Hi, a rehabilitation lab we know wants to find out whether people with poor balance walk better when something steadies their trunk. They need a gyroscopic balance-assist backpack: spinning wheels that are turned under control, so that the pack pushes back when the wearer starts to lean, forwards or sideways. It only damps sway. Catching a fall is the job of the lab's overhead harness. Labs like this will take about 5 packs a year, and each has one technician with hand tools. Parts and work should stay under €9,000 a pack.

Each gyroscope should give a pulse that peaks at 15 N m, lasts about 0.1 s and averages 9 N m, also while the trunk leans at 2 rad/s. Worn mass is 6 kg. With cable and cloth off, but with the lab's tracking markers on (16 mm balls that stand 24 mm off the surface), the pack must stay within 450 mm high, 220 wide and 200 deep, so that arms can swing. One pack has to fit most adults, and either side of the belt must take a 300 N tug from a therapist. Rooms reach 30 °C. If a gyroscope fails, the technician should be able to swap it within an hour.

Power and control come from above by a 12 mm cable that the labs already have. It ends in a D-sub 7W2 plug with sockets and M3 lock screws: two 20 A contacts, and five for real-time Ethernet and the stop line. The supply is 24 V, 20 A; count on 86 W in use. The operator's stop button must take the drive out of both gyroscopes. Our shop does the usual prototype work (sheet metal, welding, lathes, mills, printers, a sewing room, an electronics bench), and we have suppliers for castings, mouldings, gears, grinding, heat treatment, anodising and circuit boards.

The designer's answer:

**What the pulse asks of a wheel**

A gyroscope's moment is its wheel's momentum times the rate at which its gimbal turns. A half turn of the gimbal reverses the momentum H, so it gives the wearer 2H. A pulse of 9 N m for 0.1 s is 0.9 N m s, so H must be at least 0.45 N m s; I take 0.474. The peak of 15 N m then needs 15 / 0.474 = 32 rad/s, and half a turn at that rate takes 0.098 s.

The gimbal motor also feels the wearer. A lean of 2 rad/s puts 0.474 × 2 = 0.95 N m on it.

**Two gyroscopes, one above the other**

The moment of a single gyroscope swings round with its gimbal. Two equal ones that turn against each other cancel the crosswise part, so the controller can choose the direction. I therefore use two units with upright gimbal axes. Their gyroscopic moments stay level, so only the gimbal motors' own torque, 2 N m each at most, acts about the spine.

Side by side, two housings of 106 mm, two walls of 3 mm and the markers would take 212 + 6 + 48 = 266 mm, over the 220 allowed. Stacked at a pitch of 137 mm, they fit a box 340 high, 150 wide and 120 deep. Each unit carries its electronics on its left side.

**A small fast wheel**

The wheel turns at 20,000 rpm. At half that speed it would need twice the inertia, and about 0.25 kg more rim in each unit.

Tungsten alloy would make the rim narrower, but it costs several times as much as bronze. Steel would need a rim about 13.4 mm wide. Phosphor bronze does it in 12 mm, which leaves 1.5 mm to each half of the cage. The wheel is 70 mm across and the rim starts at 44 mm. The rim alone gives π/2 × 8,800 × 0.012 × (0.035⁴ − 0.022⁴) = 2.1e-4 kg m², and web, hub, shaft and motor bring the rotor to about 2.26e-4.

The spin motor is wound for 1,000 rpm/V, so without field weakening 24 V can't drive it past 24,000 rpm. The rim then runs at 88 m/s, and its hoop stress is about 8,800 × 88² = 68 MPa. The thin web bears little more, against a yield of 280.

The spin bearings stand 68 mm apart, so the peak loads each with 15 / 0.068 = 221 N. I design for 300 N and take 625 bearings, with a static rating of 670 N. Even under a constant 221 N they would last (1,730 / 221)³ = 480 million turns, or 400 hours, and peaks fill only part of a session. The shaft is hardened 42CrMo4. Plain bending is highest at a 6.6 mm relief, where 300 N × 15 mm / 28 mm³ gives 160 MPa. A notch factor of about 1.6 raises that to 256, against an endurance limit of 375, and the hub nut's preload adds some 110 MPa of steady tension. With a tensile strength of 1,000 MPa, 256 / 375 + 110 / 1,000 = 0.79, which is under 1, so it holds.

**Turning the gimbal**

A geared motor would add backlash just where the moment reverses. A flat frameless motor, 87 mm across, drives the gimbal directly. It gives 0.77 N m continuously and 2 N m at its peak, at 0.11 N m/A. The 0.95 N m of a fast lean is above the continuous figure, so the motor can work against it only for the 0.1 s or so that the drive allows its peak current. That covers one pulse, with about 1 N m left to accelerate the cage.

A thin four-point bearing below and a 6709 bearing above hold the cage. They are 97 mm apart, so 15 N m puts 155 N on each.

A cable loop would need end stops, and the gimbal would have to unwind. A 12-way slip ring lets it turn without end, with four 2 A ways for each spin motor phase. An absolute magnetic encoder sits beside it.

**From the box to the trunk**

Both units bolt to a 15 mm aluminium frame with a 3 mm back plate. If they peak together, 30 N m acts between the belt and the shoulder roots, which are 261 mm apart. That is about 115 N at each.

Belt cloth screwed straight to the plate would pull at its lowest screws. Instead, each belt root lies under an aluminium stay, 20 × 6 mm, with three screws into the frame. A tug of 300 N at the belt's middle bends the stay at its lowest hole with 300 × 23 / 93 = 74 MPa, and with just under 90 if the pull sits 4 mm lower. The alloy yields at 240. Belt and chest strap adjust in ladder locks, and the side straps in cam buckles.

**How five packs a year are made**

- **Cover, lid, unit bases, electronics covers, plug hoods and lead guards** are sintered from nylon powder. A mould would never pay for itself at this number, and posts, vents and seams cost nothing extra. The lid gets 0.3 mm of play on the cover.
- **Housings, carriers, hubs and cages** are turned from 7075 and then milled and drilled, so the seats that must run true are round.
- **Frame and unit mounts** are milled from 6061. The frame uses flat bar of its own 150 mm width.
- **Back plate, trays, stays and small covers** are flat, and cut by laser. So is the inlet plate, whose outer edge is then rounded by 1 mm, as a square one could cut a hand at the plug.
- **Cloth and foam** are cut flat and then sewn or glued.
- **Motors, servo drives, bearings, encoders, slip rings, connectors and buckles** are bought. The flywheel drive is our own stack of three small boards.

**Power, heat and stopping**

The plus lead runs from the inlet through a 10 A slow fuse to a supply board on the floor of the box. One loom goes on to the lower unit, and another from there to the upper. Inputs have pins and outputs have sockets, so they can't be swapped.

The 86 W ends as heat in the box. A 60 mm fan in the floor moves 9 l/s in free air. At half that flow the air warms by 86 / (1.2 × 1,005 × 0.0045) = 16 K, and leaves by slots in the left wall.

Each wheel stores ½ × 2.26e-4 × 2,094² = 495 J. In normal braking a 4.7 ohm resistor takes this up, at 27.9² / 4.7 = 166 W. A thermal cut-out guards it. The resistor's M3 screws are 10 mm long; 8 would hold it, but would be easy to mix up with the 6 and 10 mm ones used elsewhere.

The stop line feeds the gate drivers of the spin motors, so opening it kills them and the wheels coast. The servo drives short the gimbal motors, whose drag keeps the cages from being flung round.

**Assembly and swapping a unit**

The rotor is balanced on its own shaft, closed into its cage, and lowered onto the gimbal hub, where the spin motor plugs itself in. Housing, cap, base and electronics follow, so each unit can be tested on the bench.

To swap one, the technician takes off the vest and the lid, pulls the unit's plugs and frees the loom from its clip. Four M5 screws come out through holes in the back plate. Two long dowels carry the unit until it is lifted out to the rear.

**Check against the brief**

The model that follows doesn't yet have the lighter frame, back plate, cover and lid asked for below, nor any stronger housing that the burst test calls for. Both must be settled before its release.

- **Pulse:** the peak is met by calculation at a gimbal rate of 33 rad/s, with 0.474 × 33 = 15.6 N m. The mean isn't shown: it comes to about 9.1 N m over 0.104 s, but only with an estimated run-up of 9 ms. That has to be worked out from the gimbal's inertia, and the wheel given more momentum if the mean falls short. During a 2 rad/s lean the motor has the torque for one pulse only, and the pulse's length is to be tested.
- **Mass 6 kg:** missed. I estimate 6.5 kg. Frame, back plate, cover and lid must together lose at least 0.5 kg, plus whatever a stronger housing adds; how thin they can be under 30 N m and the 300 N tug has to be worked out, and the lighter pack weighed.
- **Size:** met, at 405 × 198 × 174 mm over belt stays, screw heads and markers.
- **Fit on adults:** to be tested.
- **300 N tug:** met for the stay. Seams and buckles are to be tested.
- **30 °C room:** not shown yet for the motors and servo drives, whose temperatures at 86 W have to be worked out before release. The air inside reaches about 46 °C, where I estimate that a linear 12 V regulator on the power board would run a few degrees over its 125 °C limit, as it turns 12 V × 0.03 A = 0.36 W into heat. I therefore use a switching regulator. At 80% efficiency it loses 0.36 / 0.8 − 0.36 = 0.09 W, so it warms by about 20 K instead of 80, and reaches some 66 °C. With its coil it takes about 1 of the board's 21 cm². Measure it on the first pack.
- **24 V and the cable's plug:** met, as the drives peak at 18 A of the 20 A supplied, and the inlet has pins and M3 lock posts. **86 W:** to be tested.
- **Stop button:** the drive is removed by design, to be tested. Coasting wheels still resist a lean, by an estimated 10 N m at most from each unit at 2 rad/s.
- **Swap within an hour:** to be tested.
- **€9,000:** not costed; parts and work must be priced before release. Bronze wheels, bought motors and untooled covers serve it.

Some weak spots remain. The pair can exchange only 4 × 0.474 = 1.9 N m s before its moment reverses. Cloth and foam will soften the pulse on its way to the trunk. I haven't shown that the housing would hold a burst wheel. Before anyone wears a pack, a wheel notched to break at 28,000 rpm, to which the 27.9 V of a braking rail could drive it, must be burst inside a unit in a test pit. Any wall that lets a piece out must be thickened, and any slot narrowed, until none does, at some cost in mass. The lid's screw pattern depends on the accuracy of a printed cover, so its holes must be widened if the first print binds. M3 screws of 6 and 10 mm can still be mixed up, and must be bagged and marked by place.

design.py (build123d, millimetres) builds the pieces and their assembly, and ends with product, the parts list, where each made piece names the folder of its shop programs. Its other words: bodies: what moves as one, the first standing still; joins: how the copies of a body hold; joints: a tree, each at 0 in the pose drawn; cables: drawn only; order: each copy with the way it comes from, and how far; show: about six seconds of the product at work; stands: false if it is held, hung or bolted down; mounted: what a wall, door or bench holds; in_place: wound, tied or threaded where it sits; yearly: how many are made in a year; spec: the ratings, loads, sizes and flows of such a product; drives: what moves each axis. Part 1 of 4:

FILE: design.py
"""Gyroscopic balance-assist backpack: two direct-drive control moment gyroscopes in a box on a vest.

+x is the wearer's forward and +y the left. The pieces of a unit are built about the centre of its flywheel.
"""
import math

from build123d import *


def polar(radius, angles):
    """Points on a circle."""
    return [(radius * math.cos(math.radians(a)), radius * math.sin(math.radians(a))) for a in angles]


def paired(x, ys):
    """Points left and right of the middle."""
    return [(side * x, y) for y in ys for side in (-1, 1)]


# ---- Standard parts
PITCH = {2: 0.4, 2.5: 0.45, 3: 0.5, 4: 0.7, 5: 0.8, 6: 1}
CLEAR = {2: 2.4, 2.5: 2.9, 3: 3.4, 4: 4.5, 5: 5.5, 6: 6.6}
CAP_HEAD = {2: 3.8, 2.5: 4.5, 3: 5.5, 4: 7, 5: 8.5, 6: 10}  # ISO 4762
KEY = {2: 1.5, 2.5: 2, 3: 2.5, 4: 3, 5: 4, 6: 5}
BUTTON_HEAD = {3: (5.7, 1.65), 4: (7.6, 2.2)}  # ISO 7380
SUNK = 2.24  # ISO 10642 head, in diameters
DRILL_POINT = 118
SLIP, BOND, LEAD, EDGE = 0.04, 0.03, 0.5, 0.3  # play of a pilot, play for retaining compound, lead-in chamfer, broken edge
SLIDE = 0.02  # play of a dowel in the piece that comes off, and of a bearing ring that floats
DOWEL_D, FINE_DOWEL_D, FRAME_DOWEL_D = 3, 2, 5
DOWEL_TIGHT = 0.02  # interference of a pressed dowel that nothing shuts in
DSUB_W, DSUB_H, DSUB_T, DSUB_PITCH = 39.2, 12.5, 0.8, 33.3  # D-sub 7W2, shell size A, IEC 60807
DSUB_NOSE, DSUB_BACK, DSUB_FLANK = (24.7, 7.9, 2.4), (27.5, 10.7, 3), 80  # its mating nose and its rear shell: width, height, corner radius
DSUB_CUT, DSUB_HOLE_D = (29.7, 12.3, 2.1), 3.1  # the standard's cut-out for front mounting, 30.5 over its sharp corners
DSUB_POST, DSUB_REAR, DSUB_HOLES = 6, 9, paired(DSUB_PITCH / 2, [0])
DSUB_POWER, DSUB_SIGNALS = paired(7, [0]), [(-2.6, 1.4), (0, 1.4), (2.6, 1.4), (-1.3, -1.4), (1.3, -1.4)]

# ---- Cover
COVER_H, COVER_W, COVER_D, LID_D = 340, 150, 85, 35
COVER_R, LID_R, SEAM = 4, 2, 0.5
WALL, TONGUE_W, TONGUE_H, PRINT_GAP = 3, 1.3, 3, 0.3
POST_D, POST_IN, LID_BORE, LID_BORE_DEPTH = 14, 9, 8, 4.5  # lid posts
POSTS, SIDE_POST = paired(COVER_W / 2 - POST_IN, [POST_IN, COVER_H - POST_IN]), (COVER_W / 2 - POST_IN, COVER_H / 2)
LID_SCREWS = [*POSTS, SIDE_POST]  # the units leave no room for a post in the middle of the right wall
COVER_SCREWS, COVER_HOLE, WINDOW_GAP = paired(60, [31, 184, 316]), 7.5, 1
INLET_AT = (-37, 40)
INLET_L, INLET_W, INLET_T, INLET_ROUND, INLET_WINDOW = 56, 36, 2, 1, (43, 15)
INLET_HOLES = paired(23, [-13, 13])
HOOD_T, HOOD_NECK, HOOD_FLARE, HOOD_TOP, HOOD_HEAD_W = 16, 38, 44, 55, 46
FUSE_AT, FUSE_CAP_D, FUSE_CAP_H = (-70.5, 33), 16, 13
FUSE_D, FUSE_L = 12, 24  # holder for 5 x 20 fuses
FAN_AT, FAN_W, FAN_T, FAN_PITCH, FAN_HUB_D, GRILLE_W, GRILLE_COUNT = (-46, -27), 60, 15, 50, 26, 4.2, 9  # 60 mm fan
VENT_W, VENT_STEP, VENT_L, VENT_COUNT = 3, 6, 56, 5  # air outlets in the left wall
VENT_X, TOP_VENT_Z, DRIVE_VENT_Z = -52, 310, 14  # one at the top, and one over the drives of each unit
SPOT_D, SPOT_DEPTH, SPOT_FROM, SPOT_STEP, SPOT_COUNT = 16, 0.5, 115, 87, 3  # round recesses down the middle of the lid
NOTCH, NOTCH_Z = (6, 4, 17), 104.5  # in the cover's right front edge
MARKER_BASE_D, MARKER_BASE_T, MARKER_D, MARKER_H = 36, 3, 16, 16
MARKER_RIGHT, MARKER_REAR, MARKER_TOP = (-51, 75), (48, 119), (-43, -35)
MARKERS_LEFT = [(-51, 75), (-45, 225)]

# ---- Supply board on the cover's floor (its own x points to the right, its y forward), and the brake resistor on the frame
SUPPLY_AT, SUPPLY_W, SUPPLY_L, SUPPLY_HOLES = (-29, 33), 50, 42, [(0, -3), *paired(21, [17])]
SUPPLY_BOSS_D, SUPPLY_BOSS_H, SUPPLY_INSERT = 7, 5, (2.5, 4)
# The loom comes from the inlet and goes on to the units, each time by one plug for its power and one for its signals
POWER_HEADER, POWER_HEADERS_X, POWER_PEGS, POWER_PITCH = (8.35, 12.5, 14.8), (-19.5, 19.5), [(0, 8.6)], 5.7  # Mega-Fit 2 ways, plus above minus
POWER_PINS_IN, POWER_PIN_D = (15.9, 21.4), 1.8  # its solder pins, so far behind its mouth
SIGNAL_HEADER, SIGNAL_HEADERS_X, SIGNAL_PEGS = (13.15, 7.4, 9.9), (-7.5, 7.5), [(0, 4.6)]  # Micro-Fit 2 x 3 ways
FAN_PLUG, FAN_PLUG_AT, BRAKE_PLUG, BRAKE_PLUG_AT = (7.4, 5.8, 7), (19, 9.5), (7.9, 8.5, 9.4), (8, 4)  # JST XH and VH, 2 ways
BRAKE_PIN_D, BRAKE_PINS = 1.7, paired(1.98, [0.55])  # JST VH, 3.96 pitch
RESISTOR, RESISTOR_TAB, RESISTOR_LUG, RESISTOR_AT = (49, 14.2, 14.8), (9, 28, 2.5), 10, (-15, 31.5)  # 50 W in an aluminium case
RESISTOR_HOLES = [(k * 19.85, -k * 10.7) for k in (1, -1)]
RESISTOR_GAP = 3  # air between it and the cover; under the frame's edge this stays open as a slot
CUTOUT_D, CUTOUT_H, CUTOUT_BUTTON, CUTOUT_TABS = 16, 12, (4, 4), (30, 4.8, 0.8)  # half-inch disc cut-out on the resistor's back
CUTOUT_HOLES, CUTOUT_EAR_D, CUTOUT_FLANGE_T, CUTOUT_TAB_Z = polar(12, (60, 240)), 6, 0.5, 10
CUTOUT_POST = (5, 15, 6)  # across flats, height, thread; the flange springs 0.6 down onto two of them, and presses the disc on the case
RESISTOR_SCREWS, CUTOUT_SCREWS = ([(RESISTOR_AT[0] + y, RESISTOR_AT[1] + z) for y, z in holes] for holes in (RESISTOR_HOLES, CUTOUT_HOLES))

# ---- Carrier frame and back plate
FRAME_Z, FRAME_T, FRAME_R, PLATE_T = (17, 323), 15, 10, 3
WINDOW_W, WINDOW_R, WINDOWS_Z = 128, 7, [(46, 155), (192, 292)]
LUG_H, LUG_TO = 18, 43
POCKET_W, POCKET_DEPTH, POCKETS = 80, 12, [(31.5, 15), (173.5, 19), (307.5, 19)]  # middle and height of each
FRAME_BORE_D, FRAME_BORE_DEPTH = 10, 5
PLATE_SCREWS = paired(69.5, [55, 140, 205, 283])
PLATE_VENT_D, PLATE_VENTS = 30, [(0, 100), *paired(45, [100, 240])]  # they also open onto the units' lower screws
CLINCH_HOLE, KEY_HOLE_D = 5.4, 11

# ---- Where the units stand
UNIT_X, UNIT_Y, UNIT_Z, UNIT_STEP = -60, -13, 130, 137
GIMBAL_ANGLES = (55, -55)  # lower and upper
UNITS_Z = (UNIT_Z, UNIT_Z + UNIT_STEP)
MOUNT_W, MOUNT_Z, MOUNT_T, MOUNT_R = 118, (-50, 42), 6, 6
MOUNT_SCREWS = paired(52, [-33, 33])
MOUNT_PAD_W, MOUNT_PAD_H, MOUNT_WINDOW, MOUNT_BORE_D = 42, 11, (76, 50), 8
FRAME_SCREWS = [(y, z + at) for at in UNITS_Z for y, z in MOUNT_SCREWS]
MOUNT_PINS, MOUNT_PIN_L = paired(43, [30]), 20  # a unit hangs on these dowels until its screws are in
FRAME_PINS = [(y, z + at) for at in UNITS_Z for y, z in MOUNT_PINS]

# ---- Flywheel: 2.27e-4 kg m2 with its shaft, nut and motor bell; s runs along the spin axis, the motor on the minus side
WHEEL_D, WHEEL_W, RIM_ID, WEB_T, WEB_R = 70, 12, 44, 3, 2
WHEEL_HUB_D, WHEEL_HUB_S, WHEEL_BOSS_D, WHEEL_BOSS_S = 18, 22, 22, -12.5
BALANCE_HOLES, BALANCE_D, BALANCE_DEPTH = polar(29, range(0, 360, 60)), 2.5, 1
SEAT_D, SEAT_TIGHT, SHAFT_D, COLLAR_D, COLLAR_T = 8, 0.02, 7.5, 11, 1.5
NECK_R, SEAT_R = 1.5, 0.5  # fillets at the collar, where 300 N on a bearing gives 180 and 205 MPa against an endurance limit of 375
THREAD_S, THREAD_PITCH, RELIEF_D, RELIEF_S, RELIEF_R = 30, 1, 6.6, (18, 21), 1  # M8 x 1
SPIN_BEARING, SPIN_BEARING_S, JOURNAL_TIGHT = (5, 16, 5), 31.5, 0.003  # 625-2Z C3: C 1730 N, C0 670 N
SPIN_BELL_D, SPIN_BELL_L, SPIN_BELL_T, SPIN_STATOR_D, SPIN_STATOR_L = 28, 13.5, 2, 22, 7  # 2207 outrunner
SPIN_BASE_D, SPIN_BASE_T = 26, 3.5
COLLAR_S = WHEEL_BOSS_S - SPIN_BELL_T
SHAFT_END = SPIN_BEARING_S + SPIN_BEARING[2]

# ---- Gimbal cage
CAGE_R, ARM_W, ARM_FROM, ARM_FILLET = 42, 32, 7.5, 7
CAGE_TOP, FOOT_TOP, FOOT_Z = 36, -25, -33
BOWL_R, BOWL_FLAT_R, BOWL_FLOOR, BOWL_S = 26, 14.5, 30, 31  # a recess in the floor centres the spin motor
SPIN_CAP_D, SPIN_CAP_S, SPIN_CAP_T, SPIN_CAP_R, SPIN_CAP_BOSS = 28, 38.5, 2.5, 10.5, (9, 1.5)
SHIM_ID, SHIM_T = 13, 1
FOOT_DOWEL_ANGLES = (-55, 55)
FOOT_SCREWS, FOOT_DOWELS = polar(20, (-28, 28)), polar(20, FOOT_DOWEL_ANGLES)
LEAD_S, LEAD_Z, LEAD_PLUG, LEAD_PLUG_R, LEAD_PLUG_TOP = 11.3, -34, (9, 4.4), 1.5, -23.5  # the spin motor's plug in the cage's foot
LEAD_NOSE, LEAD_FLANGE, LEAD_FOOT_H, LEAD_BOND, LEAD_PLAY = (8.4, 4, 6), 0.75, 2, 0.05, 0.2
GUARD_CHANNEL_Z, GUARD_TUNNEL_W, GUARD_TUNNEL_Z, GUARD_PEG_H = -36.8, 6.4, -38, 2
TOP_SCREWS, TOP_DOWELS, DOWEL_DEPTH = [(13, -7), (13, 7)], [(17.5, 0)], 5.5
TOP_BEARING, TOP_BEARING_Z, DISC_FLANGE_D = (45, 55, 6), 37.5, 47.4  # 6709
DISC_TOP = TOP_BEARING_Z + TOP_BEARING[2]
HUB_SCREWS, HUB_DOWELS, DISC_SCREWS, DISC_DOWELS = ([(k * x, k * y) for k in (1, -1) for x, y in at] for at in (FOOT_SCREWS, FOOT_DOWELS, TOP_SCREWS, TOP_DOWELS))

# ---- Gimbal motor, main bearing, encoder and slip ring
BELL_D, BELL_ID, BELL_T, BELL_Z, BELL_BORE = 87, 81.6, 2, -46, 34  # 36 slots, 42 poles
BELL_SLOT = (3.6, DOWEL_D + SLIDE)  # length and width of the radial slot that clocks the bell
STATOR_D, STATOR_ID, STATOR_Z, STATOR_L, WINDING = 81, 56, -45.5, 8, 1.5
MAIN_BEARING, MAIN_TOP = (63.5, 76.2, 6.35), -53  # four-point thin section, 2.5 x 3 x 0.25 inch
MAIN_Z = MAIN_TOP - MAIN_BEARING[2]
HUB_TOP = FOOT_Z - BELL_T
HUB_NECK_D, HUB_FLANGE_D, HUB_FLANGE_TOP, HUB_BORE, HUB_PILOT_H = 49, 66.5, -51.7, 31, 1.7
HUB_RECESS_D, HUB_RECESS_Z, HUB_WEB_Z, FORK = 48, -55, (-48, -45.5), (16, 4.8)
CLAMP_T, CLAMP_PILOT_H, INNER_CLAMP_ID, OUTER_CLAMP_D, OUTER_CLAMP_ID = 2, 1, 46, 89, 73.2
INNER_SCREWS, OUTER_SCREWS, BRIDGE_SCREWS = polar(27, range(0, 360, 60)), polar(41.5, range(30, 360, 60)), polar(41.5, (0, 180))
BRIDGE_DOWELS, BRIDGE_DOWEL_DEPTH, NIP = polar(41.5, (5, 175)), 4.5, 0.04
CODE_RING_D, CODE_RING_T, READ_GAP, READ_SHIM_T, READ_HEAD_X, READ_HEAD_W = 64, 2, 0.2, 0.5, (26.5, 37.5), 22
READ_SCREWS, READ_DOWELS = [(32, -8), (32, 8)], [(35, -4), (35, 4)]
BRIDGE_TOP, BRIDGE_T, BRIDGE_L, BRIDGE_W, BRIDGE_D, BRIDGE_FOOT = -67, 2.5, 89, 12, 26, 6
SLIP_RING_D, SLIP_RING_L, SLIP_FLANGE, SLIP_STUB_D, SLIP_FLATS, SLIP_STUB_TOP = 12.5, 19.5, (24, 2), 6, 4, -45  # 12-way capsule
SLIP_SCREWS = polar(9.3, (90, 210, 330))
BRIDGE_Z = BRIDGE_TOP - BRIDGE_T
CODE_RING_Z = MAIN_Z - CLAMP_T - CODE_RING_T

# ---- Stator carrier, housing and cap
UNIT_D, HOUSING_BORE, HOUSING_Z, HOUSING_TOP, HOUSING_TOP_D = 106, 90, -51, 42, 104
BAND_Z, WAIST_Z, RIB_D, RIB_DEPTH, RIB_STEP, RIB_FROM, RIB_COUNT = (-39, 31), (-32, 26), 96, 1.5, 3, -29.25, 18
FLAT_AT, FLAT_SCREWS = 48.5, paired(15, [-44.5, 36.5])  # one flat for the mount, one for the tray
FLAT_DOWELS, FLAT_DOWEL_IN, FLAT_DOWEL_DEPTH = [(8.5, -44.5), (-8.5, 36.5)], 3, 3.5
HOUSING_VENT_D, HOUSING_VENT_Z, HOUSING_VENT_ANGLES = 4, (-15, -9, -3), range(156, 205, 8)
LEAD_WAY_W, LEAD_WAY_H, LEAD_WAY_FROM = 8, 4, 37.5  # way for the gimbal motor's leads
FLANGE_R, SPIGOT_PLAY = 48.5, 0.1
CARRIER_SCREWS, BASE_SCREWS, CARRIER_DOWEL = (polar(FLANGE_R, at) for at in ((30, 120, 150, 210, 240, 330), (60, 180, 300), (270,)))
FLANGE_THREAD = 7.5
CARRIER_TOP, CARRIER_DECK, CARRIER_FLANGE_Z, CARRIER_STEP_Z, CARRIER_Z = -37, -48.5, -54, -55, -60
CARRIER_BORE, CARRIER_SHOULDER_D, CARRIER_RELIEF_D, CARRIER_THREAD = 51, 59, 73, 6.5
CAP_T, CAP_SPIGOT_H, CAP_HUB_D, CAP_HUB_Z, CAP_THREAD = 3, 2, 68, 37, 6
CAP_SCREWS, BEARING_COVER_SCREWS, BEARING_COVER_T = polar(FLANGE_R, range(45, 360, 90)), polar(31, range(45, 360, 90)), 1.5
CAP_SLOT_R, CAP_SLOT_W, CAP_SLOT_ARC = 39, 8, 56
CAP_TOP = HOUSING_TOP + CAP_T

# ---- Base of a unit
BASE_Z, BASE_WALL, BASE_BOSS_D, BASE_SEAT_Z = -84, 1.8, 6.4, -80
SOCKET_ANGLES, SOCKET_R, SOCKET_Z, SOCKET_RECESS, SOCKET_WALL = (135, 225), 40, -74, (41, 15.5), 2.5  # the input has pins, the output sockets
BASE_FLAT_R, BASE_FLAT_TOP = 49, -60
BASE_WINDOW_X, BASE_WINDOW_Z = (-7, 19), (-81, -70)
PLUG_HOOD, PLUG_HOOD_WALL, PLUG_HOOD_EAR, PLUG_HOOD_CORNER = (27, 14.5, 23), 1.5, 6, 5  # it fits the corner of the lid
PLUG_HOOD_PLAY = 0.4  # round the plug's rear shell
LOOM_D, LOOM_NECK_AT, LOOM_NECK_H = 7, 16.4, 5
CORE_D, SIGNALS_D = 2.3, 2.8  # the loom's thin-wall cores of 1.5 mm2, and its signal cores in their screen

# ---- Electronics, in the plane of the tray: x across, y up, z away from the housing
TRAY_W, TRAY_Y, TRAY_T, TRAY_TAB_W, TRAY_TABS_Y, TRAY_R = 80, (-38, 29), 4, 42, (-51, 42), 3
TRAY_WINDOW, TRAY_KEY, TRAY_KEY_Y = (26, 34), (2, 4), 8  # the key lets the cover on one way only
SERVO, SERVO_AT, SERVO_SINK_H = (29, 42, 23), (-23.5, 5), 9
SERVO_HOLES = paired(11, [-17.5, 17.5])
BOARD_W, BOARD_L, BOARD_T, BOARD_R, BOARD_AT, BOARD_HOLE = 44, 48, 1.6, 2, (16, 3), 2.7
BOARD_HOLES = paired(18.5, [-20.5, 20.5])
SPACERS, SPACER_D = (3, 7.14, 7.14), 4.5  # 9/32 inch between the boards
BOARDS_Z = [TRAY_T + sum(SPACERS[:k + 1]) + k * BOARD_T for k in range(3)]
# Keyed headers at the boards' lower edge: (place across the board, board, width, height, depth)
HEADERS = {"Supply": (6.95, 0, 15.65, 4.4, 9.9), "Motor": (-8.45, 0, 12.65, 4.4, 9.9), "Link": (-8, 2, 5.5, 3.4, 4.2)}  # Micro-Fit 4 and 3 ways, PicoBlade 3 ways
HEADER_WALL, PLUG_TIGHT = 0.6, 0.03
LATCH_W, LATCH_RAMP, LATCH_BARB, LATCH_ARM, LATCH_NOTCH = 3, (1.5, 3, 0.8), 0.5, (1.2, 2.2), (26, 8)  # Micro-Fit latches, and their room in the control board
PEG_D, PEG_IN = 3, 4.65  # pegs of the Micro-Fit headers, so far behind their mouths
PEGS = {"Supply": paired(2.35, [PEG_IN]), "Motor": [(0, PEG_IN)]}
# The servo drive's sockets, no two alike: (place across the drive, height above its base, width, height, depth)
SERVO_PORTS = {"Servo supply plug": (8.3, 13.2, 10.8, 5.8, 10), "Servo motor plug": (-7.5, 13.2, 12.5, 5.8, 10),  # XT30 and MR30
               "Servo plug": (0.5, 20, 8.6, 5, 7), "Encoder plug": (-10.3, 20, 6.6, 5, 7), "Servo link plug": (11, 20, 5.6, 4.2, 7)}  # signals only
SHROUD_H, SHROUD_WALL, SHROUD_SCREWS_Y = 33, 1.5, (-28, 19)
SHROUD_MOUTH_W, SHROUD_MOUTH_H = 72, 28
EYE_D, EYE_MOUTH, EYE_L, EYE_AT = LOOM_D + 0.6, LOOM_D - 1.2, 8, (47.5, -5, 17.5)  # open clip for the loom

# ---- Vest: a course lists (straight length, bend angle, inside radius); a row of an outline is (distance, middle, width)
CLOTH_T, WEBBING_T, PAD_T = 2, 1.5, 8
BACK_PAD_W, BACK_PAD_Z, BACK_PAD_T, BACK_PAD_R, LINING_T = 116, (-38, 222), 20, 20, 1
PANEL_X = FRAME_T + PLATE_T
VEST_X = PANEL_X + CLOTH_T
PANEL_OUTLINE, PANEL_R = [(85, -45), (85, 70), (80, 170), (98, 285), (30, 345)], 15
PAD_SCREWS, PAD_HOLE_D, VEST_WASHER = paired(36, [65, 138]), 16, (4.3, 12, 1)
YOKE_SCREWS, YOKE_HOLE_D = paired(41, [266]) + paired(59, [266]), 14  # through the roots of the shoulder straps
STAY_Y, STAY_SCREWS_Z, STAY_W, STAY_Z, STAY_T = 69.5, (28, 43, 80), 20, (-41, 88), 6  # the belt's roots lie under stays that are screwed to the frame
STAY_SLEEVE = (4.3, 8, 3.5)  # the stays bear on the back plate by these, and squeeze the cloth by 0.5
BELT_SCREWS, STAY_X = paired(STAY_Y, STAY_SCREWS_Z), PANEL_X + STAY_SLEEVE[2]
SHOULDER_Z, SHOULDER_COURSE = 228, [(50, 90, 60), (38, 52, 110), (90, 38, 80), (95, 0, 0)]
SHOULDER_ROWS = [(0, 50, 62), (170, 78, 62), (380, 82, 56), (525, 88, 48)]
WAIST_HEIGHT, WING_FROM, WING_COURSE, WING_ROWS = 5, 62, [(23, 90, 63), (120, 0, 0)], [(0, 0, 100), (125, 0, 96), (244, 0, 66)]
BAR_D, BAR_W, BUCKLE_T, BUCKLE_RIM = 3, 7, 10, 4
LOCK_LIP, LOCK_LIP_Z = (14, 17), (0.5, 3)  # the lip of a buckle's ladder lock, from its bar
FOLD_UP, FOLD_DOWN = ([(side * 180, BAR_D / 2), (BAR_W - BAR_D, side * 20, 5), (5.3, side * -20, 5)] for side in (1, -1))  # round the bar, and back under the lip
HEM_R, HEM_L = 1.5, 15  # each free end is folded back and sewn, so that it stops in its buckle
BELT_W, BELT_FROM, BELT_COURSE = 38, 165, [(40, 90, 85), (36, *FOLD_DOWN[0]), *FOLD_DOWN[1:], (24, -90, 90), (12, 180, HEM_R), (HEM_L, 0, 0)]
CHEST_W, CHEST_Z, CHEST_FROM, CHEST_COURSE = 20, 145, 100, [(22, 60, 8), (26, -60, 8), (31, *FOLD_UP[0]), *FOLD_UP[1:], (40, -180, HEM_R), (HEM_L, 0, 0)]
SIDE_W, SIDE_Z, SIDE_FROM, SIDE_COURSE = 25, 105, 75, [(40, 90, 40), (366, -180, HEM_R), (HEM_L, 0, 0)]
LEFT_SIDE_COURSE = [SIDE_COURSE[0], (250, -180, HEM_R), (HEM_L, 0, 0)]  # it lets out 150
SIDE_KNEE, SIDE_DROP, SIDE_SLOPE, ADJUSTER_S = 225, 95, 52, 246  # the strap's twist is cut as a curve
LOOP_W, LOOP_Z, LOOP_RISE, LOOP_R, LOOP_LEAN = 25, 326, 51, 15, 35
TETHER_D, KEEPER_W, KEEPER_T, KEEPER_ANGLE = 12, 10, 1.5, 30  # a strap ties the tether to the haul loop, just ahead of its crown


# ================================================================ features that the pieces share
DOWN, UP = (Align.CENTER, Align.CENTER, Align.MAX), (Align.CENTER, Align.CENTER, Align.MIN)


def underside(z):
    """The plane of a face that looks down, with x as it is and y turned over."""
    return Plane((0, 0, z), x_dir=(1, 0, 0), z_dir=(0, 0, -1))


def flipped(points):
    """Points as an underside plane counts them."""
    return [(x, -y) for x, y in points]


def facing(angle, radius, z=0):
    """An upright plane that looks away from the z axis."""
    (x, y), = polar(1, [angle])
    return Plane((radius * x, radius * y, z), x_dir=(-y, x, 0), z_dir=(x, y, 0))


def broken(corners):
    """The points of a section; a third number at a corner is its chamfer."""
    points = []
    for before, corner, after in zip([corners[-1], *corners], corners, [*corners[1:], corners[0]]):
        if len(corner) == 2:
            points.append(corner)
            continue
        for other in (before, after):
            share = corner[2] / math.dist(corner[:2], other[:2])
            points.append(tuple(a + (b - a) * share for a, b in zip(corner[:2], other)))
    return points


def section(corners):
    """Half the section of a turned piece, from corners (radius, z)."""
    with BuildSketch(Plane.XZ) as sketch:
        with BuildLine():
            Polyline(broken(corners), close=True)
        make_face()
    return sketch.sketch


def hole(d, depth):
    Cylinder(d / 2, depth, align=DOWN, mode=Mode.SUBTRACT)


def blind_hole(d, depth):
    hole(d, depth)
    with Locations((0, 0, -depth)):
        Cone(0, d / 2, d / 2 / math.tan(math.radians(DRILL_POINT / 2)), align=DOWN, mode=Mode.SUBTRACT)


def blind_thread(d, depth):
    blind_hole(d - PITCH[d], depth + 2 * PITCH[d])
    hole(d, depth)


def sunk_hole(d, depth):
    hole(CLEAR[d], depth)
    Cone(CLEAR[d] / 2, SUNK * d / 2, (SUNK * d - CLEAR[d]) / 2, align=DOWN, mode=Mode.SUBTRACT)


def middle(span):
    return (span[0] + span[1]) / 2


def extent(span):
    return span[1] - span[0]


# ================================================================ flywheel
WHEEL_SECTION = [(SEAT_D / 2, WHEEL_BOSS_S, EDGE), (WHEEL_BOSS_D / 2, WHEEL_BOSS_S, LEAD), (WHEEL_BOSS_D / 2, -WHEEL_W / 2), (WHEEL_D / 2, -WHEEL_W / 2, LEAD),
                 (WHEEL_D / 2, WHEEL_W / 2, LEAD), (WHEEL_HUB_D / 2, WHEEL_W / 2), (WHEEL_HUB_D / 2, WHEEL_HUB_S, LEAD), (SEAT_D / 2, WHEEL_HUB_S, EDGE)]


def make_flywheel():
    # Drawn CuSn8 bar, which yields at 280 MPa; at the motor's no-load speed the web bears 72
    # The holes in the two faces of the rim are the places where the rotor is drilled on the balancing machine
    with BuildPart() as part:
        revolve(section(WHEEL_SECTION), Axis.Z)
        for side, hub_d in ((1, WHEEL_HUB_D), (-1, WHEEL_BOSS_D)):
            with BuildSketch(Plane.XZ) as recess:
                with Locations(((RIM_ID + hub_d) / 4, side * (WEB_T + WHEEL_W) / 2)):
                    RectangleRounded((RIM_ID - hub_d) / 2, WHEEL_W, WEB_R)
            revolve(recess.sketch, Axis.Z, mode=Mode.SUBTRACT)
        with Locations(Plane.XY.offset(WHEEL_W / 2), underside(-WHEEL_W / 2)), Locations(*BALANCE_HOLES):
            blind_hole(BALANCE_D, BALANCE_DEPTH)
    return part.part


def shaft_section(stock=0):
    """The spin shaft without its fillets and relief, with so much grinding stock on its three seats."""
    journal, seat, relief = (SPIN_BEARING[0] + JOURNAL_TIGHT) / 2 + stock, (SEAT_D + SEAT_TIGHT) / 2 + stock, middle(RELIEF_S)
    return [(0, -SHAFT_END), (journal, -SHAFT_END, EDGE), (journal, -SPIN_BEARING_S), (SHAFT_D / 2, -SPIN_BEARING_S), (SHAFT_D / 2, COLLAR_S - COLLAR_T),
            (COLLAR_D / 2, COLLAR_S - COLLAR_T), (COLLAR_D / 2, COLLAR_S), (seat, COLLAR_S), (seat, relief), (SEAT_D / 2, relief), (SEAT_D / 2, THREAD_S),
            (RELIEF_D / 2, THREAD_S + (SEAT_D - RELIEF_D) / 2), (RELIEF_D / 2, SPIN_BEARING_S), (journal, SPIN_BEARING_S), (journal, SHAFT_END, EDGE), (0, SHAFT_END)]


def make_spin_shaft():
    with BuildPart() as part:
        revolve(section(shaft_section()), Axis.Z)
        for s, radius in ((COLLAR_S - COLLAR_T, NECK_R), (COLLAR_S, SEAT_R)):
            fillet(part.edges().filter_by_position(Axis.Z, s - 0.01, s + 0.01).filter_by(GeomType.CIRCLE).sort_by(SortBy.RADIUS)[0], radius)
        with BuildSketch(Plane.XZ), Locations((RELIEF_D / 2 + RELIEF_R, middle(RELIEF_S))):
            SlotOverall(extent(RELIEF_S), 2 * RELIEF_R, rotation=90)
        revolve(axis=Axis.Z, mode=Mode.SUBTRACT)
    return part.part


def make_spin_bell():
    rim, magnets = WHEEL_BOSS_S - SPIN_BELL_L, SPIN_STATOR_D / 2 + 0.3
    with BuildPart() as part:
        revolve(section([(SEAT_D / 2, WHEEL_BOSS_S), (SPIN_BELL_D / 2, WHEEL_BOSS_S, 1.5), (SPIN_BELL_D / 2, rim), (magnets, rim), (magnets, COLLAR_S), (SEAT_D / 2, COLLAR_S, SEAT_R)]), Axis.Z)
    return part.part


def make_spin_stator():
    core = -BOWL_S + SPIN_BASE_T + 2.5
    with BuildPart() as part:
        with Locations((0, 0, -BOWL_S)):
            Cylinder(SPIN_BASE_D / 2, SPIN_BASE_T, align=UP)
            chamfer(part.edges().group_by(Axis.Z)[0], EDGE)
            Cylinder(5.5, core + SPIN_STATOR_L + BOWL_S, align=UP)
        with Locations((0, 0, core + SPIN_STATOR_L / 2)), PolarLocations(7.6, 12):
            Box(4.6, 2.6, SPIN_STATOR_L + 2.4)  # coils
            with Locations((2.7, 0, 0)):
                Box(1, 4.2, SPIN_STATOR_L)  # pole shoes
        Cylinder(SHAFT_D / 2 + 0.6, 2 * BOWL_S, mode=Mode.SUBTRACT)
        with Locations((0, 0, -BOWL_S + SPIN_BASE_T)), PolarLocations(SPIN_CAP_R, 2, 90):
            hole(2.5, SPIN_BASE_T)
    return part.part


# ================================================================ gimbal
ARM_RECESS_R, ARM_PILOT_R, ARM_SEAT_R = SPIN_CAP_D / 2 + 0.1, (SPIN_BASE_D + SLIP) / 2, (SPIN_BEARING[1] + SLIDE) / 2
ARM_RIM, ARM_CROWN = (math.sqrt(CAGE_R ** 2 - ARM_FROM ** 2), ARM_FROM), (ARM_RECESS_R, math.sqrt(CAGE_R ** 2 - ARM_RECESS_R ** 2))


def make_cage_arm():
    """Half the cage: a band and a foot cut from a turned bowl, with the spin axis along z and the gimbal axis along y."""
    bore, recess, round_r, rim, crown = ARM_SEAT_R, ARM_RECESS_R, BOWL_R - BOWL_FLAT_R, ARM_RIM, ARM_CROWN
    with BuildPart() as part:
        with BuildSketch(Plane.XZ):
            with BuildLine():
                RadiusArc(rim, crown, -CAGE_R)
                Polyline(crown, (recess, SPIN_CAP_S), (bore + EDGE, SPIN_CAP_S), (bore, SPIN_CAP_S - EDGE), (bore, BOWL_S),
                         (ARM_PILOT_R, BOWL_S), (ARM_PILOT_R, BOWL_FLOOR + EDGE), (ARM_PILOT_R + EDGE, BOWL_FLOOR), (BOWL_FLAT_R, BOWL_FLOOR))
                RadiusArc((BOWL_FLAT_R, BOWL_FLOOR), (BOWL_R, BOWL_FLOOR - round_r), round_r)
                Polyline((BOWL_R, BOWL_FLOOR - round_r), (BOWL_R, ARM_FROM), rim)
            make_face()
        revolve(axis=Axis.Z)
        extrude(arm_outline(), CAGE_R, mode=Mode.INTERSECT)
        with Locations((0, 0, SPIN_CAP_S)):
            with PolarLocations(SPIN_CAP_R, 2, 90):
                hole(CLEAR[2.5], SPIN_CAP_S - BOWL_S)
            with PolarLocations(SPIN_CAP_R, 2):
                hole(2.5, SPIN_CAP_S - BOWL_S)
        for y, way, screws, dowels, play in ((CAGE_TOP, 1, TOP_SCREWS, TOP_DOWELS, 0), (FOOT_Z, -1, FOOT_SCREWS, FOOT_DOWELS, SLIDE)):
            with Locations(Plane((0, y, 0), x_dir=(0, 0, 1), z_dir=(0, way, 0))):
                with Locations(*screws):
                    hole(3, 14)
                with Locations(*dowels):
                    blind_hole(DOWEL_D + play, DOWEL_DEPTH)
        extrude(Plane((0, FOOT_Z, LEAD_S), x_dir=(1, 0, 0), z_dir=(0, 1, 0)) * lead_outline(LEAD_BOND), FOOT_TOP - FOOT_Z, mode=Mode.SUBTRACT)
    return part.part


def arm_outline():
    half = [(CAGE_R + 3, FOOT_Z), (CAGE_R + 3, FOOT_TOP), (ARM_W / 2, FOOT_TOP), (ARM_W / 2, CAGE_TOP)]
    with BuildSketch() as sketch:
        Polygon(*half, *[(-x, y) for x, y in half[::-1]], align=None)
        fillet([v for v in sketch.vertices() if abs(v.Y - FOOT_TOP) < 0.1 and abs(v.X) < ARM_W], ARM_FILLET)
    return sketch.sketch


def lead_outline(gap=0, wings=0):
    """The section of the spin motor's plug and socket."""
    with BuildSketch() as sketch:
        RectangleRounded(LEAD_PLUG[0] + 2 * (gap + wings), LEAD_PLUG[1] + 2 * gap, LEAD_PLUG_R + gap)
    return sketch.sketch


def make_lead_plug():
    """Bonded into the cage's foot, with its flange below; the spin motor's crimped leads click into its top from the side."""
    with BuildPart() as part:
        extrude(keyed(LEAD_NOSE[0] + PLUG_TIGHT, LEAD_NOSE[1] + PLUG_TIGHT), -0.7 * LEAD_NOSE[2])
        chamfer(part.edges().group_by(Axis.Z)[0], LEAD)
        extrude(lead_outline(LEAD_FLANGE), FOOT_Z - LEAD_Z)
        extrude(lead_outline(), LEAD_PLUG_TOP - LEAD_Z)
    return part.part


def make_lead_socket():
    """On the slip ring's leads. It stands on the hub's web, and the guard holds it by its foot; its mouth lies at z = 0."""
    foot = Plane.XY.offset(HUB_WEB_Z[1] - LEAD_Z)
    with BuildPart() as part:
        extrude(foot * lead_outline(), LEAD_Z - HUB_WEB_Z[1])
        extrude(foot * lead_outline(wings=LEAD_FLANGE), LEAD_FOOT_H)
        extrude(keyed(*LEAD_NOSE[:2]), -0.7 * LEAD_NOSE[2], mode=Mode.SUBTRACT)
    return part.part


LEAD_PLACE = Pos(-LEAD_S, 0, LEAD_Z) * Rot(0, 0, 90)


def make_lead_guard():
    """Roofs the slip ring's leads under the flywheel, and sets their socket under the plug. A peg in the hub's slot clocks it."""
    floor, top = HUB_WEB_Z[1], FOOT_Z - LEAD_PLAY
    socket = Plane(LEAD_PLACE).offset(floor - LEAD_Z)
    with BuildPart() as part:
        with Locations((0, 0, floor)):
            Cylinder(HUB_BORE / 2 - LEAD_PLAY, top - floor, align=UP)
            chamfer(part.edges().group_by(Axis.Z)[0], LEAD)
            with Locations((0, (FORK[0] - FORK[1]) / 2)):
                Cylinder(FORK[1] / 2 - LEAD_PLAY, GUARD_PEG_H, align=DOWN)
            with Locations((SLIP_STUB_D / 2 + 1, 0)):
                Box(LEAD_S + SLIP_STUB_D / 2 + 1, GUARD_TUNNEL_W, GUARD_TUNNEL_Z - floor, align=(Align.MAX, Align.CENTER, Align.MIN), mode=Mode.SUBTRACT)
        with Locations((0, 0, GUARD_CHANNEL_Z)):
            Box(2 * ARM_FROM, HUB_BORE, top - GUARD_CHANNEL_Z, align=UP, mode=Mode.SUBTRACT)
        with Locations((-LEAD_S, 0, LEAD_Z - LEAD_PLAY)):
            Box(LEAD_S, LEAD_PLUG[0] + 4 * LEAD_FLANGE, FOOT_Z - LEAD_Z, align=UP, mode=Mode.SUBTRACT)
        extrude(socket * lead_outline(LEAD_PLAY), top - floor, mode=Mode.SUBTRACT)
        extrude(socket * lead_outline(LEAD_PLAY, LEAD_FLANGE), LEAD_FOOT_H + LEAD_PLAY, mode=Mode.SUBTRACT)
    return part.part


SPIN_CAP_TOP, SPIN_CAP_LIP = SPIN_CAP_S + SPIN_CAP_T, SHAFT_END + SHIM_T
SPIN_CAP_SECTION = [(0, SPIN_CAP_S), (SHIM_ID / 2, SPIN_CAP_S), (SHIM_ID / 2, SPIN_CAP_LIP), ((SPIN_BEARING[1] - SLIP) / 2, SPIN_CAP_LIP, EDGE), ((SPIN_BEARING[1] - SLIP) / 2, SPIN_CAP_S),
                    (SPIN_CAP_D / 2, SPIN_CAP_S), (SPIN_CAP_D / 2, SPIN_CAP_TOP, LEAD), (SPIN_CAP_BOSS[0] / 2, SPIN_CAP_TOP), (SPIN_CAP_BOSS[0] / 2, SPIN_CAP_TOP + SPIN_CAP_BOSS[1], LEAD),
                    (0, SPIN_CAP_TOP + SPIN_CAP_BOSS[1])]


def make_spin_cap():
    with BuildPart() as part:
        revolve(section(SPIN_CAP_SECTION), Axis.Z)
        with Locations((0, 0, SPIN_CAP_TOP)), PolarLocations(SPIN_CAP_R, 2, 90):
            sunk_hole(2.5, SPIN_CAP_T)
    return part.part


DISC_SECTION = [(0, CAGE_TOP), (DISC_FLANGE_D / 2, CAGE_TOP, EDGE), (DISC_FLANGE_D / 2, TOP_BEARING_Z), ((TOP_BEARING[0] - BOND) / 2, TOP_BEARING_Z),
                ((TOP_BEARING[0] - BOND) / 2, DISC_TOP, LEAD), (0, DISC_TOP)]


def make_cage_disc():
    with BuildPart() as part:
        revolve(section(DISC_SECTION), Axis.Z)
        with Locations((0, 0, DISC_TOP)):
            with Locations(*DISC_SCREWS):
                sunk_hole(3, DISC_TOP - CAGE_TOP)
            with Locations(*DISC_DOWELS):
                hole(DOWEL_D, DISC_TOP - CAGE_TOP)
    return part.part


HUB_SECTION = [(0, HUB_WEB_Z[0]), (HUB_BORE / 2, HUB_WEB_Z[0]), (HUB_BORE / 2, HUB_RECESS_Z), (HUB_RECESS_D / 2, HUB_RECESS_Z), (HUB_RECESS_D / 2, MAIN_Z, EDGE),
               ((MAIN_BEARING[0] - BOND) / 2, MAIN_Z, LEAD), ((MAIN_BEARING[0] - BOND) / 2, MAIN_TOP), (HUB_FLANGE_D / 2, MAIN_TOP), (HUB_FLANGE_D / 2, HUB_FLANGE_TOP),
               (HUB_NECK_D / 2, HUB_FLANGE_TOP), (HUB_NECK_D / 2, HUB_TOP, LEAD), ((BELL_BORE - SLIP) / 2, HUB_TOP), ((BELL_BORE - SLIP) / 2, HUB_TOP + HUB_PILOT_H, EDGE),
               (HUB_BORE / 2, HUB_TOP + HUB_PILOT_H, EDGE), (HUB_BORE / 2, HUB_WEB_Z[1]), (0, HUB_WEB_Z[1])]
HUB_DOWEL_DEPTH = 6


def make_gimbal_hub():
    with BuildPart() as part:
        revolve(section(HUB_SECTION), Axis.Z)
        with Locations((0, 0, HUB_TOP)):
            with Locations(*HUB_SCREWS):
                hole(CLEAR[3], HUB_TOP - HUB_RECESS_Z)
            with Locations(*HUB_DOWELS):
                blind_hole(DOWEL_D, HUB_DOWEL_DEPTH)
        with Locations((0, 0, HUB_FLANGE_TOP)), Locations(*INNER_SCREWS):
            hole(2, HUB_FLANGE_TOP - MAIN_Z)
        with BuildSketch(Plane.XY.offset(HUB_WEB_Z[0])):
            SlotOverall(*FORK, rotation=90)  # drives the slip ring by its flats, with play for its offset; the leads' socket passes through it
        extrude(amount=extent(HUB_WEB_Z), mode=Mode.SUBTRACT)
    return part.part


INNER_CLAMP_SECTION = [(INNER_CLAMP_ID / 2, MAIN_Z - CLAMP_T - CLAMP_PILOT_H), ((HUB_RECESS_D - SLIP) / 2, MAIN_Z - CLAMP_T - CLAMP_PILOT_H, EDGE), ((HUB_RECESS_D - SLIP) / 2, MAIN_Z - CLAMP_T),
                       (HUB_FLANGE_D / 2, MAIN_Z - CLAMP_T, EDGE), (HUB_FLANGE_D / 2, MAIN_Z), ((HUB_RECESS_D - SLIP) / 2, MAIN_Z), ((HUB_RECESS_D - SLIP) / 2, MAIN_Z + CLAMP_PILOT_H, EDGE),
                       (INNER_CLAMP_ID / 2, MAIN_Z + CLAMP_PILOT_H)]


def make_inner_clamp_ring():
    with BuildPart() as part:
        revolve(section(INNER_CLAMP_SECTION), Axis.Z)
        with Locations((0, 0, MAIN_Z)), Locations(*INNER_SCREWS):
            hole(CLEAR[2], CLAMP_T)
    return part.part


OUTER_CLAMP_SECTION = [(OUTER_CLAMP_ID / 2, CARRIER_Z - CLAMP_T), (OUTER_CLAMP_D / 2, CARRIER_Z - CLAMP_T, EDGE), (OUTER_CLAMP_D / 2, CARRIER_Z, EDGE), (OUTER_CLAMP_ID / 2, CARRIER_Z)]
MAIN_SHIM = (OUTER_CLAMP_ID, MAIN_BEARING[1] - 0.1, MAIN_Z - CARRIER_Z + NIP)  # peeled to suit the bearing's measured width, so that the clamp nips its outer ring

def make_outer_clamp_ring():
    with BuildPart() as part:
        revolve(section(OUTER_CLAMP_SECTION), Axis.Z)
        with Locations((0, 0, CARRIER_Z)):
            with Locations(*OUTER_SCREWS, *BRIDGE_SCREWS):
                hole(CLEAR[2], CLAMP_T)
            with Locations(*BRIDGE_DOWELS):
                hole(FINE_DOWEL_D + SLIDE, CLAMP_T)
    return part.part


def make_gimbal_bell():
    """The hub's pilot centres it, one dowel in a slot clocks it, and the hub screws clamp it under the cage; the cage's other dowels pass clear."""
    with BuildPart() as part:
        revolve(section([(BELL_BORE / 2, FOOT_Z), (BELL_D / 2, FOOT_Z, 1), (BELL_D / 2, BELL_Z), (BELL_ID / 2, BELL_Z), (BELL_ID / 2, HUB_TOP), (BELL_BORE / 2, HUB_TOP, EDGE)]), Axis.Z)
        with Locations((0, 0, BELL_Z)), PolarLocations(BELL_ID / 2, 42):
            Box(2.4, 1, STATOR_L + 1, align=UP, mode=Mode.SUBTRACT)  # gaps between the magnets
        with BuildSketch(Plane.XY.offset(HUB_TOP)):
            Circle(BELL_ID / 2 - 1)
            Circle(HUB_NECK_D / 2 + 3, mode=Mode.SUBTRACT)
            with PolarLocations(BELL_D / 4, 6):
                Rectangle(BELL_D / 2, 4, mode=Mode.SUBTRACT)  # spokes
            with Locations(*HUB_SCREWS, *HUB_DOWELS[1:]):
                Circle(CLEAR[3] / 2)
            with Locations(HUB_DOWELS[0]):
                SlotOverall(*BELL_SLOT, rotation=FOOT_DOWEL_ANGLES[0])
        extrude(amount=BELL_T, mode=Mode.SUBTRACT)
    return part.part


def make_gimbal_stator():
    with BuildPart() as part:
        with Locations((0, 0, STATOR_Z + STATOR_L / 2)):
            Cylinder(STATOR_ID / 2 + 3.5, STATOR_L)
            with PolarLocations(STATOR_ID / 2 + 7, 36):
                Box(8, 4.8, STATOR_L + 2 * WINDING)  # coils
            with PolarLocations(STATOR_D / 2 - 1, 36):
                Box(1.7, 5.8, STATOR_L)  # pole shoes
            Cylinder(STATOR_ID / 2, STATOR_L, mode=Mode.SUBTRACT)
        chamfer([e for e in part.edges().filter_by(GeomType.CIRCLE) if e.radius < STATOR_ID / 2 + 1], EDGE)
    return part.part


def make_code_ring():
    with BuildPart() as part:
        with BuildSketch(Plane.XY.offset(CODE_RING_Z)):
            Circle(CODE_RING_D / 2)
            Circle(HUB_RECESS_D / 2, mode=Mode.SUBTRACT)
        extrude(amount=CODE_RING_T)
        chamfer([e for e in part.edges().filter_by(GeomType.CIRCLE) if abs(e.radius - HUB_RECESS_D / 2) < 1], EDGE)
        with Locations(underside(CODE_RING_Z)), Locations(*INNER_SCREWS):
            sunk_hole(2, CODE_RING_T)
    return part.part


def read_head_outline(screw_hole, dowel_hole):
    with BuildSketch() as sketch:
        with Locations((middle(READ_HEAD_X), 0)):
            RectangleRounded(extent(READ_HEAD_X), READ_HEAD_W, 1)
        for points, d in ((READ_SCREWS, screw_hole), (READ_DOWELS, dowel_hole)):
            with Locations(*points):
                Circle(d / 2, mode=Mode.SUBTRACT)
    return sketch.sketch


READ_HEAD_Z = (BRIDGE_TOP + READ_SHIM_T, CODE_RING_Z - READ_GAP)


def make_read_head():
    with BuildPart() as part:
        extrude(Plane.XY.offset(READ_HEAD_Z[0]) * read_head_outline(2, FINE_DOWEL_D + SLIDE), extent(READ_HEAD_Z))
    return part.part


def make_read_head_shim():
    # Cut from the gauge of sheet, in steps of 0.1, that brings the measured gap to READ_GAP
    with BuildPart() as part:
        extrude(read_head_outline(CLEAR[2], CLEAR[2]), READ_SHIM_T)
    return part.part


def make_slip_ring_body():
    with BuildPart() as part:
        with Locations((0, 0, BRIDGE_Z)):
            Cylinder(SLIP_RING_D / 2, SLIP_RING_L, align=UP)
            Cylinder(SLIP_FLANGE[0] / 2, SLIP_FLANGE[1], align=DOWN)
            with Locations(*SLIP_SCREWS):
                hole(CLEAR[2], SLIP_FLANGE[1])
        with Locations((0, 0, BRIDGE_Z + SLIP_RING_L)):
            hole(SLIP_STUB_D + 0.1, 12)
    return part.part


def make_slip_ring_rotor():
    with BuildPart() as part:
        with Locations((0, 0, SLIP_STUB_TOP)):
            Cylinder(SLIP_STUB_D / 2, SLIP_STUB_TOP - BRIDGE_Z - SLIP_RING_L + 12, align=DOWN)
            with Locations(*paired(SLIP_FLATS / 2 + 1, [0])):
                Box(2, SLIP_STUB_D, 4, align=DOWN, mode=Mode.SUBTRACT)
    return part.part


def bridge_outline():
    with BuildSketch() as sketch:
        Rectangle(BRIDGE_L, BRIDGE_W)
        Circle(BRIDGE_D / 2)
        with Locations((middle(READ_HEAD_X), 0)):
            Rectangle(extent(READ_HEAD_X), READ_HEAD_W + 2)
        fillet(sketch.vertices(), 2.5)
    return sketch.sketch


def bridge_feet():
    with BuildSketch() as sketch:
        with Locations(*BRIDGE_SCREWS):
            RectangleRounded(BRIDGE_FOOT, BRIDGE_W, 2.5)
    return sketch.sketch


def make_sensor_bridge():
    """Carries the slip ring and the encoder's read head under the main bearing."""
    with BuildPart() as part:
        extrude(Plane.XY.offset(BRIDGE_Z) * bridge_outline(), BRIDGE_T)
        extrude(Plane.XY.offset(BRIDGE_TOP) * bridge_feet(), CARRIER_Z - CLAMP_T - BRIDGE_TOP)
        with Locations((0, 0, CARRIER_Z - CLAMP_T)):
            hole(SLIP_RING_D + 0.2, 10)
            with Locations(*BRIDGE_SCREWS, *READ_SCREWS):
                hole(CLEAR[2], 10)
            with Locations(*SLIP_SCREWS):
                hole(2, 10)
            with Locations(*BRIDGE_DOWELS):
                blind_hole(FINE_DOWEL_D + SLIDE, BRIDGE_DOWEL_DEPTH + LEAD)
            with Locations(*READ_DOWELS):
                hole(FINE_DOWEL_D + SLIDE, 10)
    return part.part


# ================================================================ fixed parts of a unit
CARRIER_SECTION = [(CARRIER_BORE / 2, HOUSING_Z, EDGE), (CARRIER_RELIEF_D / 2, HOUSING_Z), (CARRIER_RELIEF_D / 2, MAIN_TOP), (MAIN_BEARING[1] / 2, MAIN_TOP), (MAIN_BEARING[1] / 2, CARRIER_Z, LEAD),
                   (OUTER_CLAMP_D / 2, CARRIER_Z, EDGE), (OUTER_CLAMP_D / 2, CARRIER_STEP_Z), (UNIT_D / 2 - BASE_WALL - PRINT_GAP, CARRIER_STEP_Z, EDGE), (UNIT_D / 2 - BASE_WALL - PRINT_GAP, CARRIER_FLANGE_Z),
                   (UNIT_D / 2, CARRIER_FLANGE_Z, EDGE), (UNIT_D / 2, HOUSING_Z, EDGE), ((HOUSING_BORE - SPIGOT_PLAY) / 2, HOUSING_Z), ((HOUSING_BORE - SPIGOT_PLAY) / 2, CARRIER_DECK, LEAD),
                   (CARRIER_SHOULDER_D / 2, CARRIER_DECK), (CARRIER_SHOULDER_D / 2, STATOR_Z), ((STATOR_ID - SLIP) / 2, STATOR_Z), ((STATOR_ID - SLIP) / 2, CARRIER_TOP, LEAD), (CARRIER_BORE / 2, CARRIER_TOP, EDGE)]


def carrier_lead_way():
    with BuildSketch() as sketch:
        with Locations((0, LEAD_WAY_FROM + 10)):
            RectangleRounded(LEAD_WAY_W, 20, 2.5)
    return sketch.sketch


def make_stator_carrier():
    """Holds the main bearing below and the gimbal motor's stator above."""
    with BuildPart() as part:
        revolve(section(CARRIER_SECTION), Axis.Z)
        extrude(Plane.XY.offset(HOUSING_Z) * carrier_lead_way(), CARRIER_DECK - HOUSING_Z, mode=Mode.SUBTRACT)
        with Locations((0, 0, HOUSING_Z)):
            with Locations(*CARRIER_SCREWS, *BASE_SCREWS):
                hole(CLEAR[2.5], HOUSING_Z - CARRIER_STEP_Z)
            with Locations(*CARRIER_DOWEL):
                hole(DOWEL_D, HOUSING_Z - CARRIER_STEP_Z)
        with Locations(underside(CARRIER_Z)):
            with Locations(*flipped(OUTER_SCREWS + BRIDGE_SCREWS)):
                blind_thread(2, CARRIER_THREAD)
            with Locations(*flipped(BRIDGE_DOWELS)):
                blind_hole(FINE_DOWEL_D, BRIDGE_DOWEL_DEPTH)
    return part.part


HOUSING_SECTION = [(HOUSING_BORE / 2, HOUSING_Z, LEAD), (UNIT_D / 2, HOUSING_Z, EDGE), (UNIT_D / 2, BAND_Z[0]), (RIB_D / 2, WAIST_Z[0]), (RIB_D / 2, WAIST_Z[1]),
                   (HOUSING_TOP_D / 2, BAND_Z[1]), (HOUSING_TOP_D / 2, HOUSING_TOP, EDGE), (HOUSING_BORE / 2, HOUSING_TOP, LEAD)]


def lead_notch():
    with BuildSketch() as sketch:
        with Locations((0, HOUSING_Z)):
            RectangleRounded(LEAD_WAY_W, 2 * LEAD_WAY_H, 2.5)
    return sketch.sketch


def make_housing():
    with BuildPart() as part:
        revolve(section(HOUSING_SECTION), Axis.Z)
        with BuildSketch(Plane.XZ):
            with Locations(*[(RIB_D / 2, RIB_FROM + k * RIB_STEP) for k in range(RIB_COUNT)]):
                Rectangle(2 * RIB_DEPTH, RIB_STEP / 2, align=(Align.CENTER, Align.MIN))
        revolve(axis=Axis.Z, mode=Mode.SUBTRACT)
        with Locations(facing(0, FLAT_AT), facing(90, FLAT_AT)):
            Box(UNIT_D, 2 * UNIT_D, 10, align=UP, mode=Mode.SUBTRACT)
            with Locations(*FLAT_SCREWS):
                hole(4, 9)
            with Locations(*FLAT_DOWELS):
                hole(DOWEL_D + SLIDE, FLAT_DOWEL_DEPTH)
        extrude(facing(90, FLAT_AT) * lead_notch(), -6, mode=Mode.SUBTRACT)
        with Locations(*[facing(angle, RIB_D / 2, z) for z in HOUSING_VENT_Z for angle in HOUSING_VENT_ANGLES]):
            hole(HOUSING_VENT_D, 5)
        with Locations((0, 0, HOUSING_TOP)), Locations(*CAP_SCREWS):
            blind_thread(2.5, CAP_THREAD)
        with Locations(underside(HOUSING_Z)):
            with Locations(*flipped(CARRIER_SCREWS + BASE_SCREWS)):
                blind_thread(2.5, FLANGE_THREAD)
            with Locations(*flipped(CARRIER_DOWEL)):
                blind_hole(DOWEL_D, DOWEL_DEPTH)
    return part.part


CAP_SEAT_D = TOP_BEARING[1] + SLIDE
CAP_SECTION = [(CAP_SEAT_D / 2, CAP_HUB_Z, LEAD), (CAP_HUB_D / 2, CAP_HUB_Z, EDGE), (CAP_HUB_D / 2, HOUSING_TOP - CAP_SPIGOT_H), ((HOUSING_BORE - SPIGOT_PLAY) / 2, HOUSING_TOP - CAP_SPIGOT_H, LEAD),
               ((HOUSING_BORE - SPIGOT_PLAY) / 2, HOUSING_TOP), (HOUSING_TOP_D / 2, HOUSING_TOP), (HOUSING_TOP_D / 2, CAP_TOP, LEAD), (CAP_SEAT_D / 2, CAP_TOP, EDGE)]


def cap_slots():
    with BuildSketch() as sketch:
        for angle in range(0, 360, 90):
            SlotArc(Edge.make_circle(CAP_SLOT_R, start_angle=angle - CAP_SLOT_ARC / 2, end_angle=angle + CAP_SLOT_ARC / 2), CAP_SLOT_W)
    return sketch.sketch


def make_housing_cap():
    with BuildPart() as part:
        revolve(section(CAP_SECTION), Axis.Z)
        extrude(Plane.XY.offset(CAP_HUB_Z) * cap_slots(), CAP_TOP - CAP_HUB_Z, dir=(0, 0, 1), mode=Mode.SUBTRACT)
        with Locations((0, 0, CAP_TOP)):
            with Locations(*CAP_SCREWS):
                sunk_hole(2.5, CAP_T)
            with Locations(*BEARING_COVER_SCREWS):
                hole(2, CAP_TOP - CAP_HUB_Z)
    return part.part


def make_bearing_cover():
    with BuildPart() as part:
        with BuildSketch():
            Circle(CAP_HUB_D / 2 + 1)
            with Locations(*BEARING_COVER_SCREWS):
                Circle(CLEAR[2] / 2, mode=Mode.SUBTRACT)
        extrude(amount=BEARING_COVER_T)
    return part.part


SOCKET_PLANES = [facing(angle, SOCKET_R, SOCKET_Z) for angle in SOCKET_ANGLES]


def make_unit_base():
    """The cup under the main bearing, with two recessed sockets."""
    radius, height = UNIT_D / 2, CARRIER_FLANGE_Z - BASE_Z
    with BuildPart() as room:
        with Locations((0, 0, BASE_Z + BASE_WALL)):
            Cylinder(radius - BASE_WALL, height, align=UP)
        with Locations(*[facing(angle, SOCKET_R - SOCKET_WALL, SOCKET_Z) for angle in SOCKET_ANGLES]):
            Box(2 * radius, SOCKET_RECESS[1] + 2 * BASE_WALL, 20, align=UP, mode=Mode.SUBTRACT)
        with Locations(*[facing(angle, BASE_FLAT_R - BASE_WALL, BASE_FLAT_TOP + 1.5) for angle in SOCKET_ANGLES]):
            Box(2 * radius, height, 20, align=(Align.CENTER, Align.MAX, Align.MIN), mode=Mode.SUBTRACT)
        with Locations((0, 0, BASE_Z)), Locations(*BASE_SCREWS):
            Cylinder(BASE_BOSS_D / 2, CARRIER_STEP_Z - BASE_Z, align=UP, mode=Mode.SUBTRACT)
            Cylinder(BASE_BOSS_D / 2 + 1, BASE_SEAT_Z - BASE_Z + 3, align=UP, mode=Mode.SUBTRACT)
        with Locations((0, 0, CARRIER_STEP_Z - PRINT_GAP)), Locations(*CARRIER_DOWEL):
            Cylinder(BASE_BOSS_D / 2 + 0.6, 4, align=DOWN, mode=Mode.SUBTRACT)  # keeps the dowel in
    with BuildPart() as part:
        with Locations((0, 0, BASE_Z)):
            Cylinder(radius, height, align=UP)
        chamfer(part.edges().group_by(Axis.Z)[0], LEAD)
        add(room.part, mode=Mode.SUBTRACT)
        with Locations(*[facing(angle, BASE_FLAT_R, BASE_FLAT_TOP) for angle in SOCKET_ANGLES]):
            Box(2 * radius, height, 20, align=(Align.CENTER, Align.MAX, Align.MIN), mode=Mode.SUBTRACT)
        with BuildSketch(*SOCKET_PLANES):
            RectangleRounded(*SOCKET_RECESS, 1)
        extrude(amount=10, mode=Mode.SUBTRACT)
        for plane in SOCKET_PLANES:
            extrude(plane * dsub_cutout(), -SOCKET_WALL, mode=Mode.SUBTRACT)
        with BuildSketch(facing(90, radius, middle(BASE_WINDOW_Z))):
            with Locations((-middle(BASE_WINDOW_X), 0)):
                RectangleRounded(extent(BASE_WINDOW_X), extent(BASE_WINDOW_Z), 3)
        extrude(amount=-10, mode=Mode.SUBTRACT)
        with Locations(underside(BASE_Z)), Locations(*flipped(BASE_SCREWS)):
            hole(CLEAR[2.5], CARRIER_STEP_Z - BASE_Z)
            hole(CAP_HEAD[2.5] + 0.7, BASE_SEAT_Z - BASE_Z)
    return part.part


MOUNT_H = -UNIT_X - FLAT_AT
MOUNT_HOLES, MOUNT_PIN_HOLES = ([(y - UNIT_Y, z) for y, z in points] for points in (MOUNT_SCREWS, MOUNT_PINS))


def mount_outline(gap=0):
    with BuildSketch() as sketch:
        with Locations((-UNIT_Y, middle(MOUNT_Z))):
            RectangleRounded(MOUNT_W + 2 * gap, extent(MOUNT_Z) + 2 * gap, MOUNT_R + gap)
    return sketch.sketch


def mount_window():
    with BuildSketch() as sketch:
        with Locations((-UNIT_Y, middle(MOUNT_Z))):
            RectangleRounded(*MOUNT_WINDOW, 8)
    return sketch.sketch


def mount_pads():
    with BuildSketch() as sketch:
        with Locations((0, MOUNT_Z[0] + MOUNT_PAD_H / 2), (0, MOUNT_Z[1] - MOUNT_PAD_H / 2)):
            RectangleRounded(MOUNT_PAD_W, MOUNT_PAD_H, 3)
    return sketch.sketch
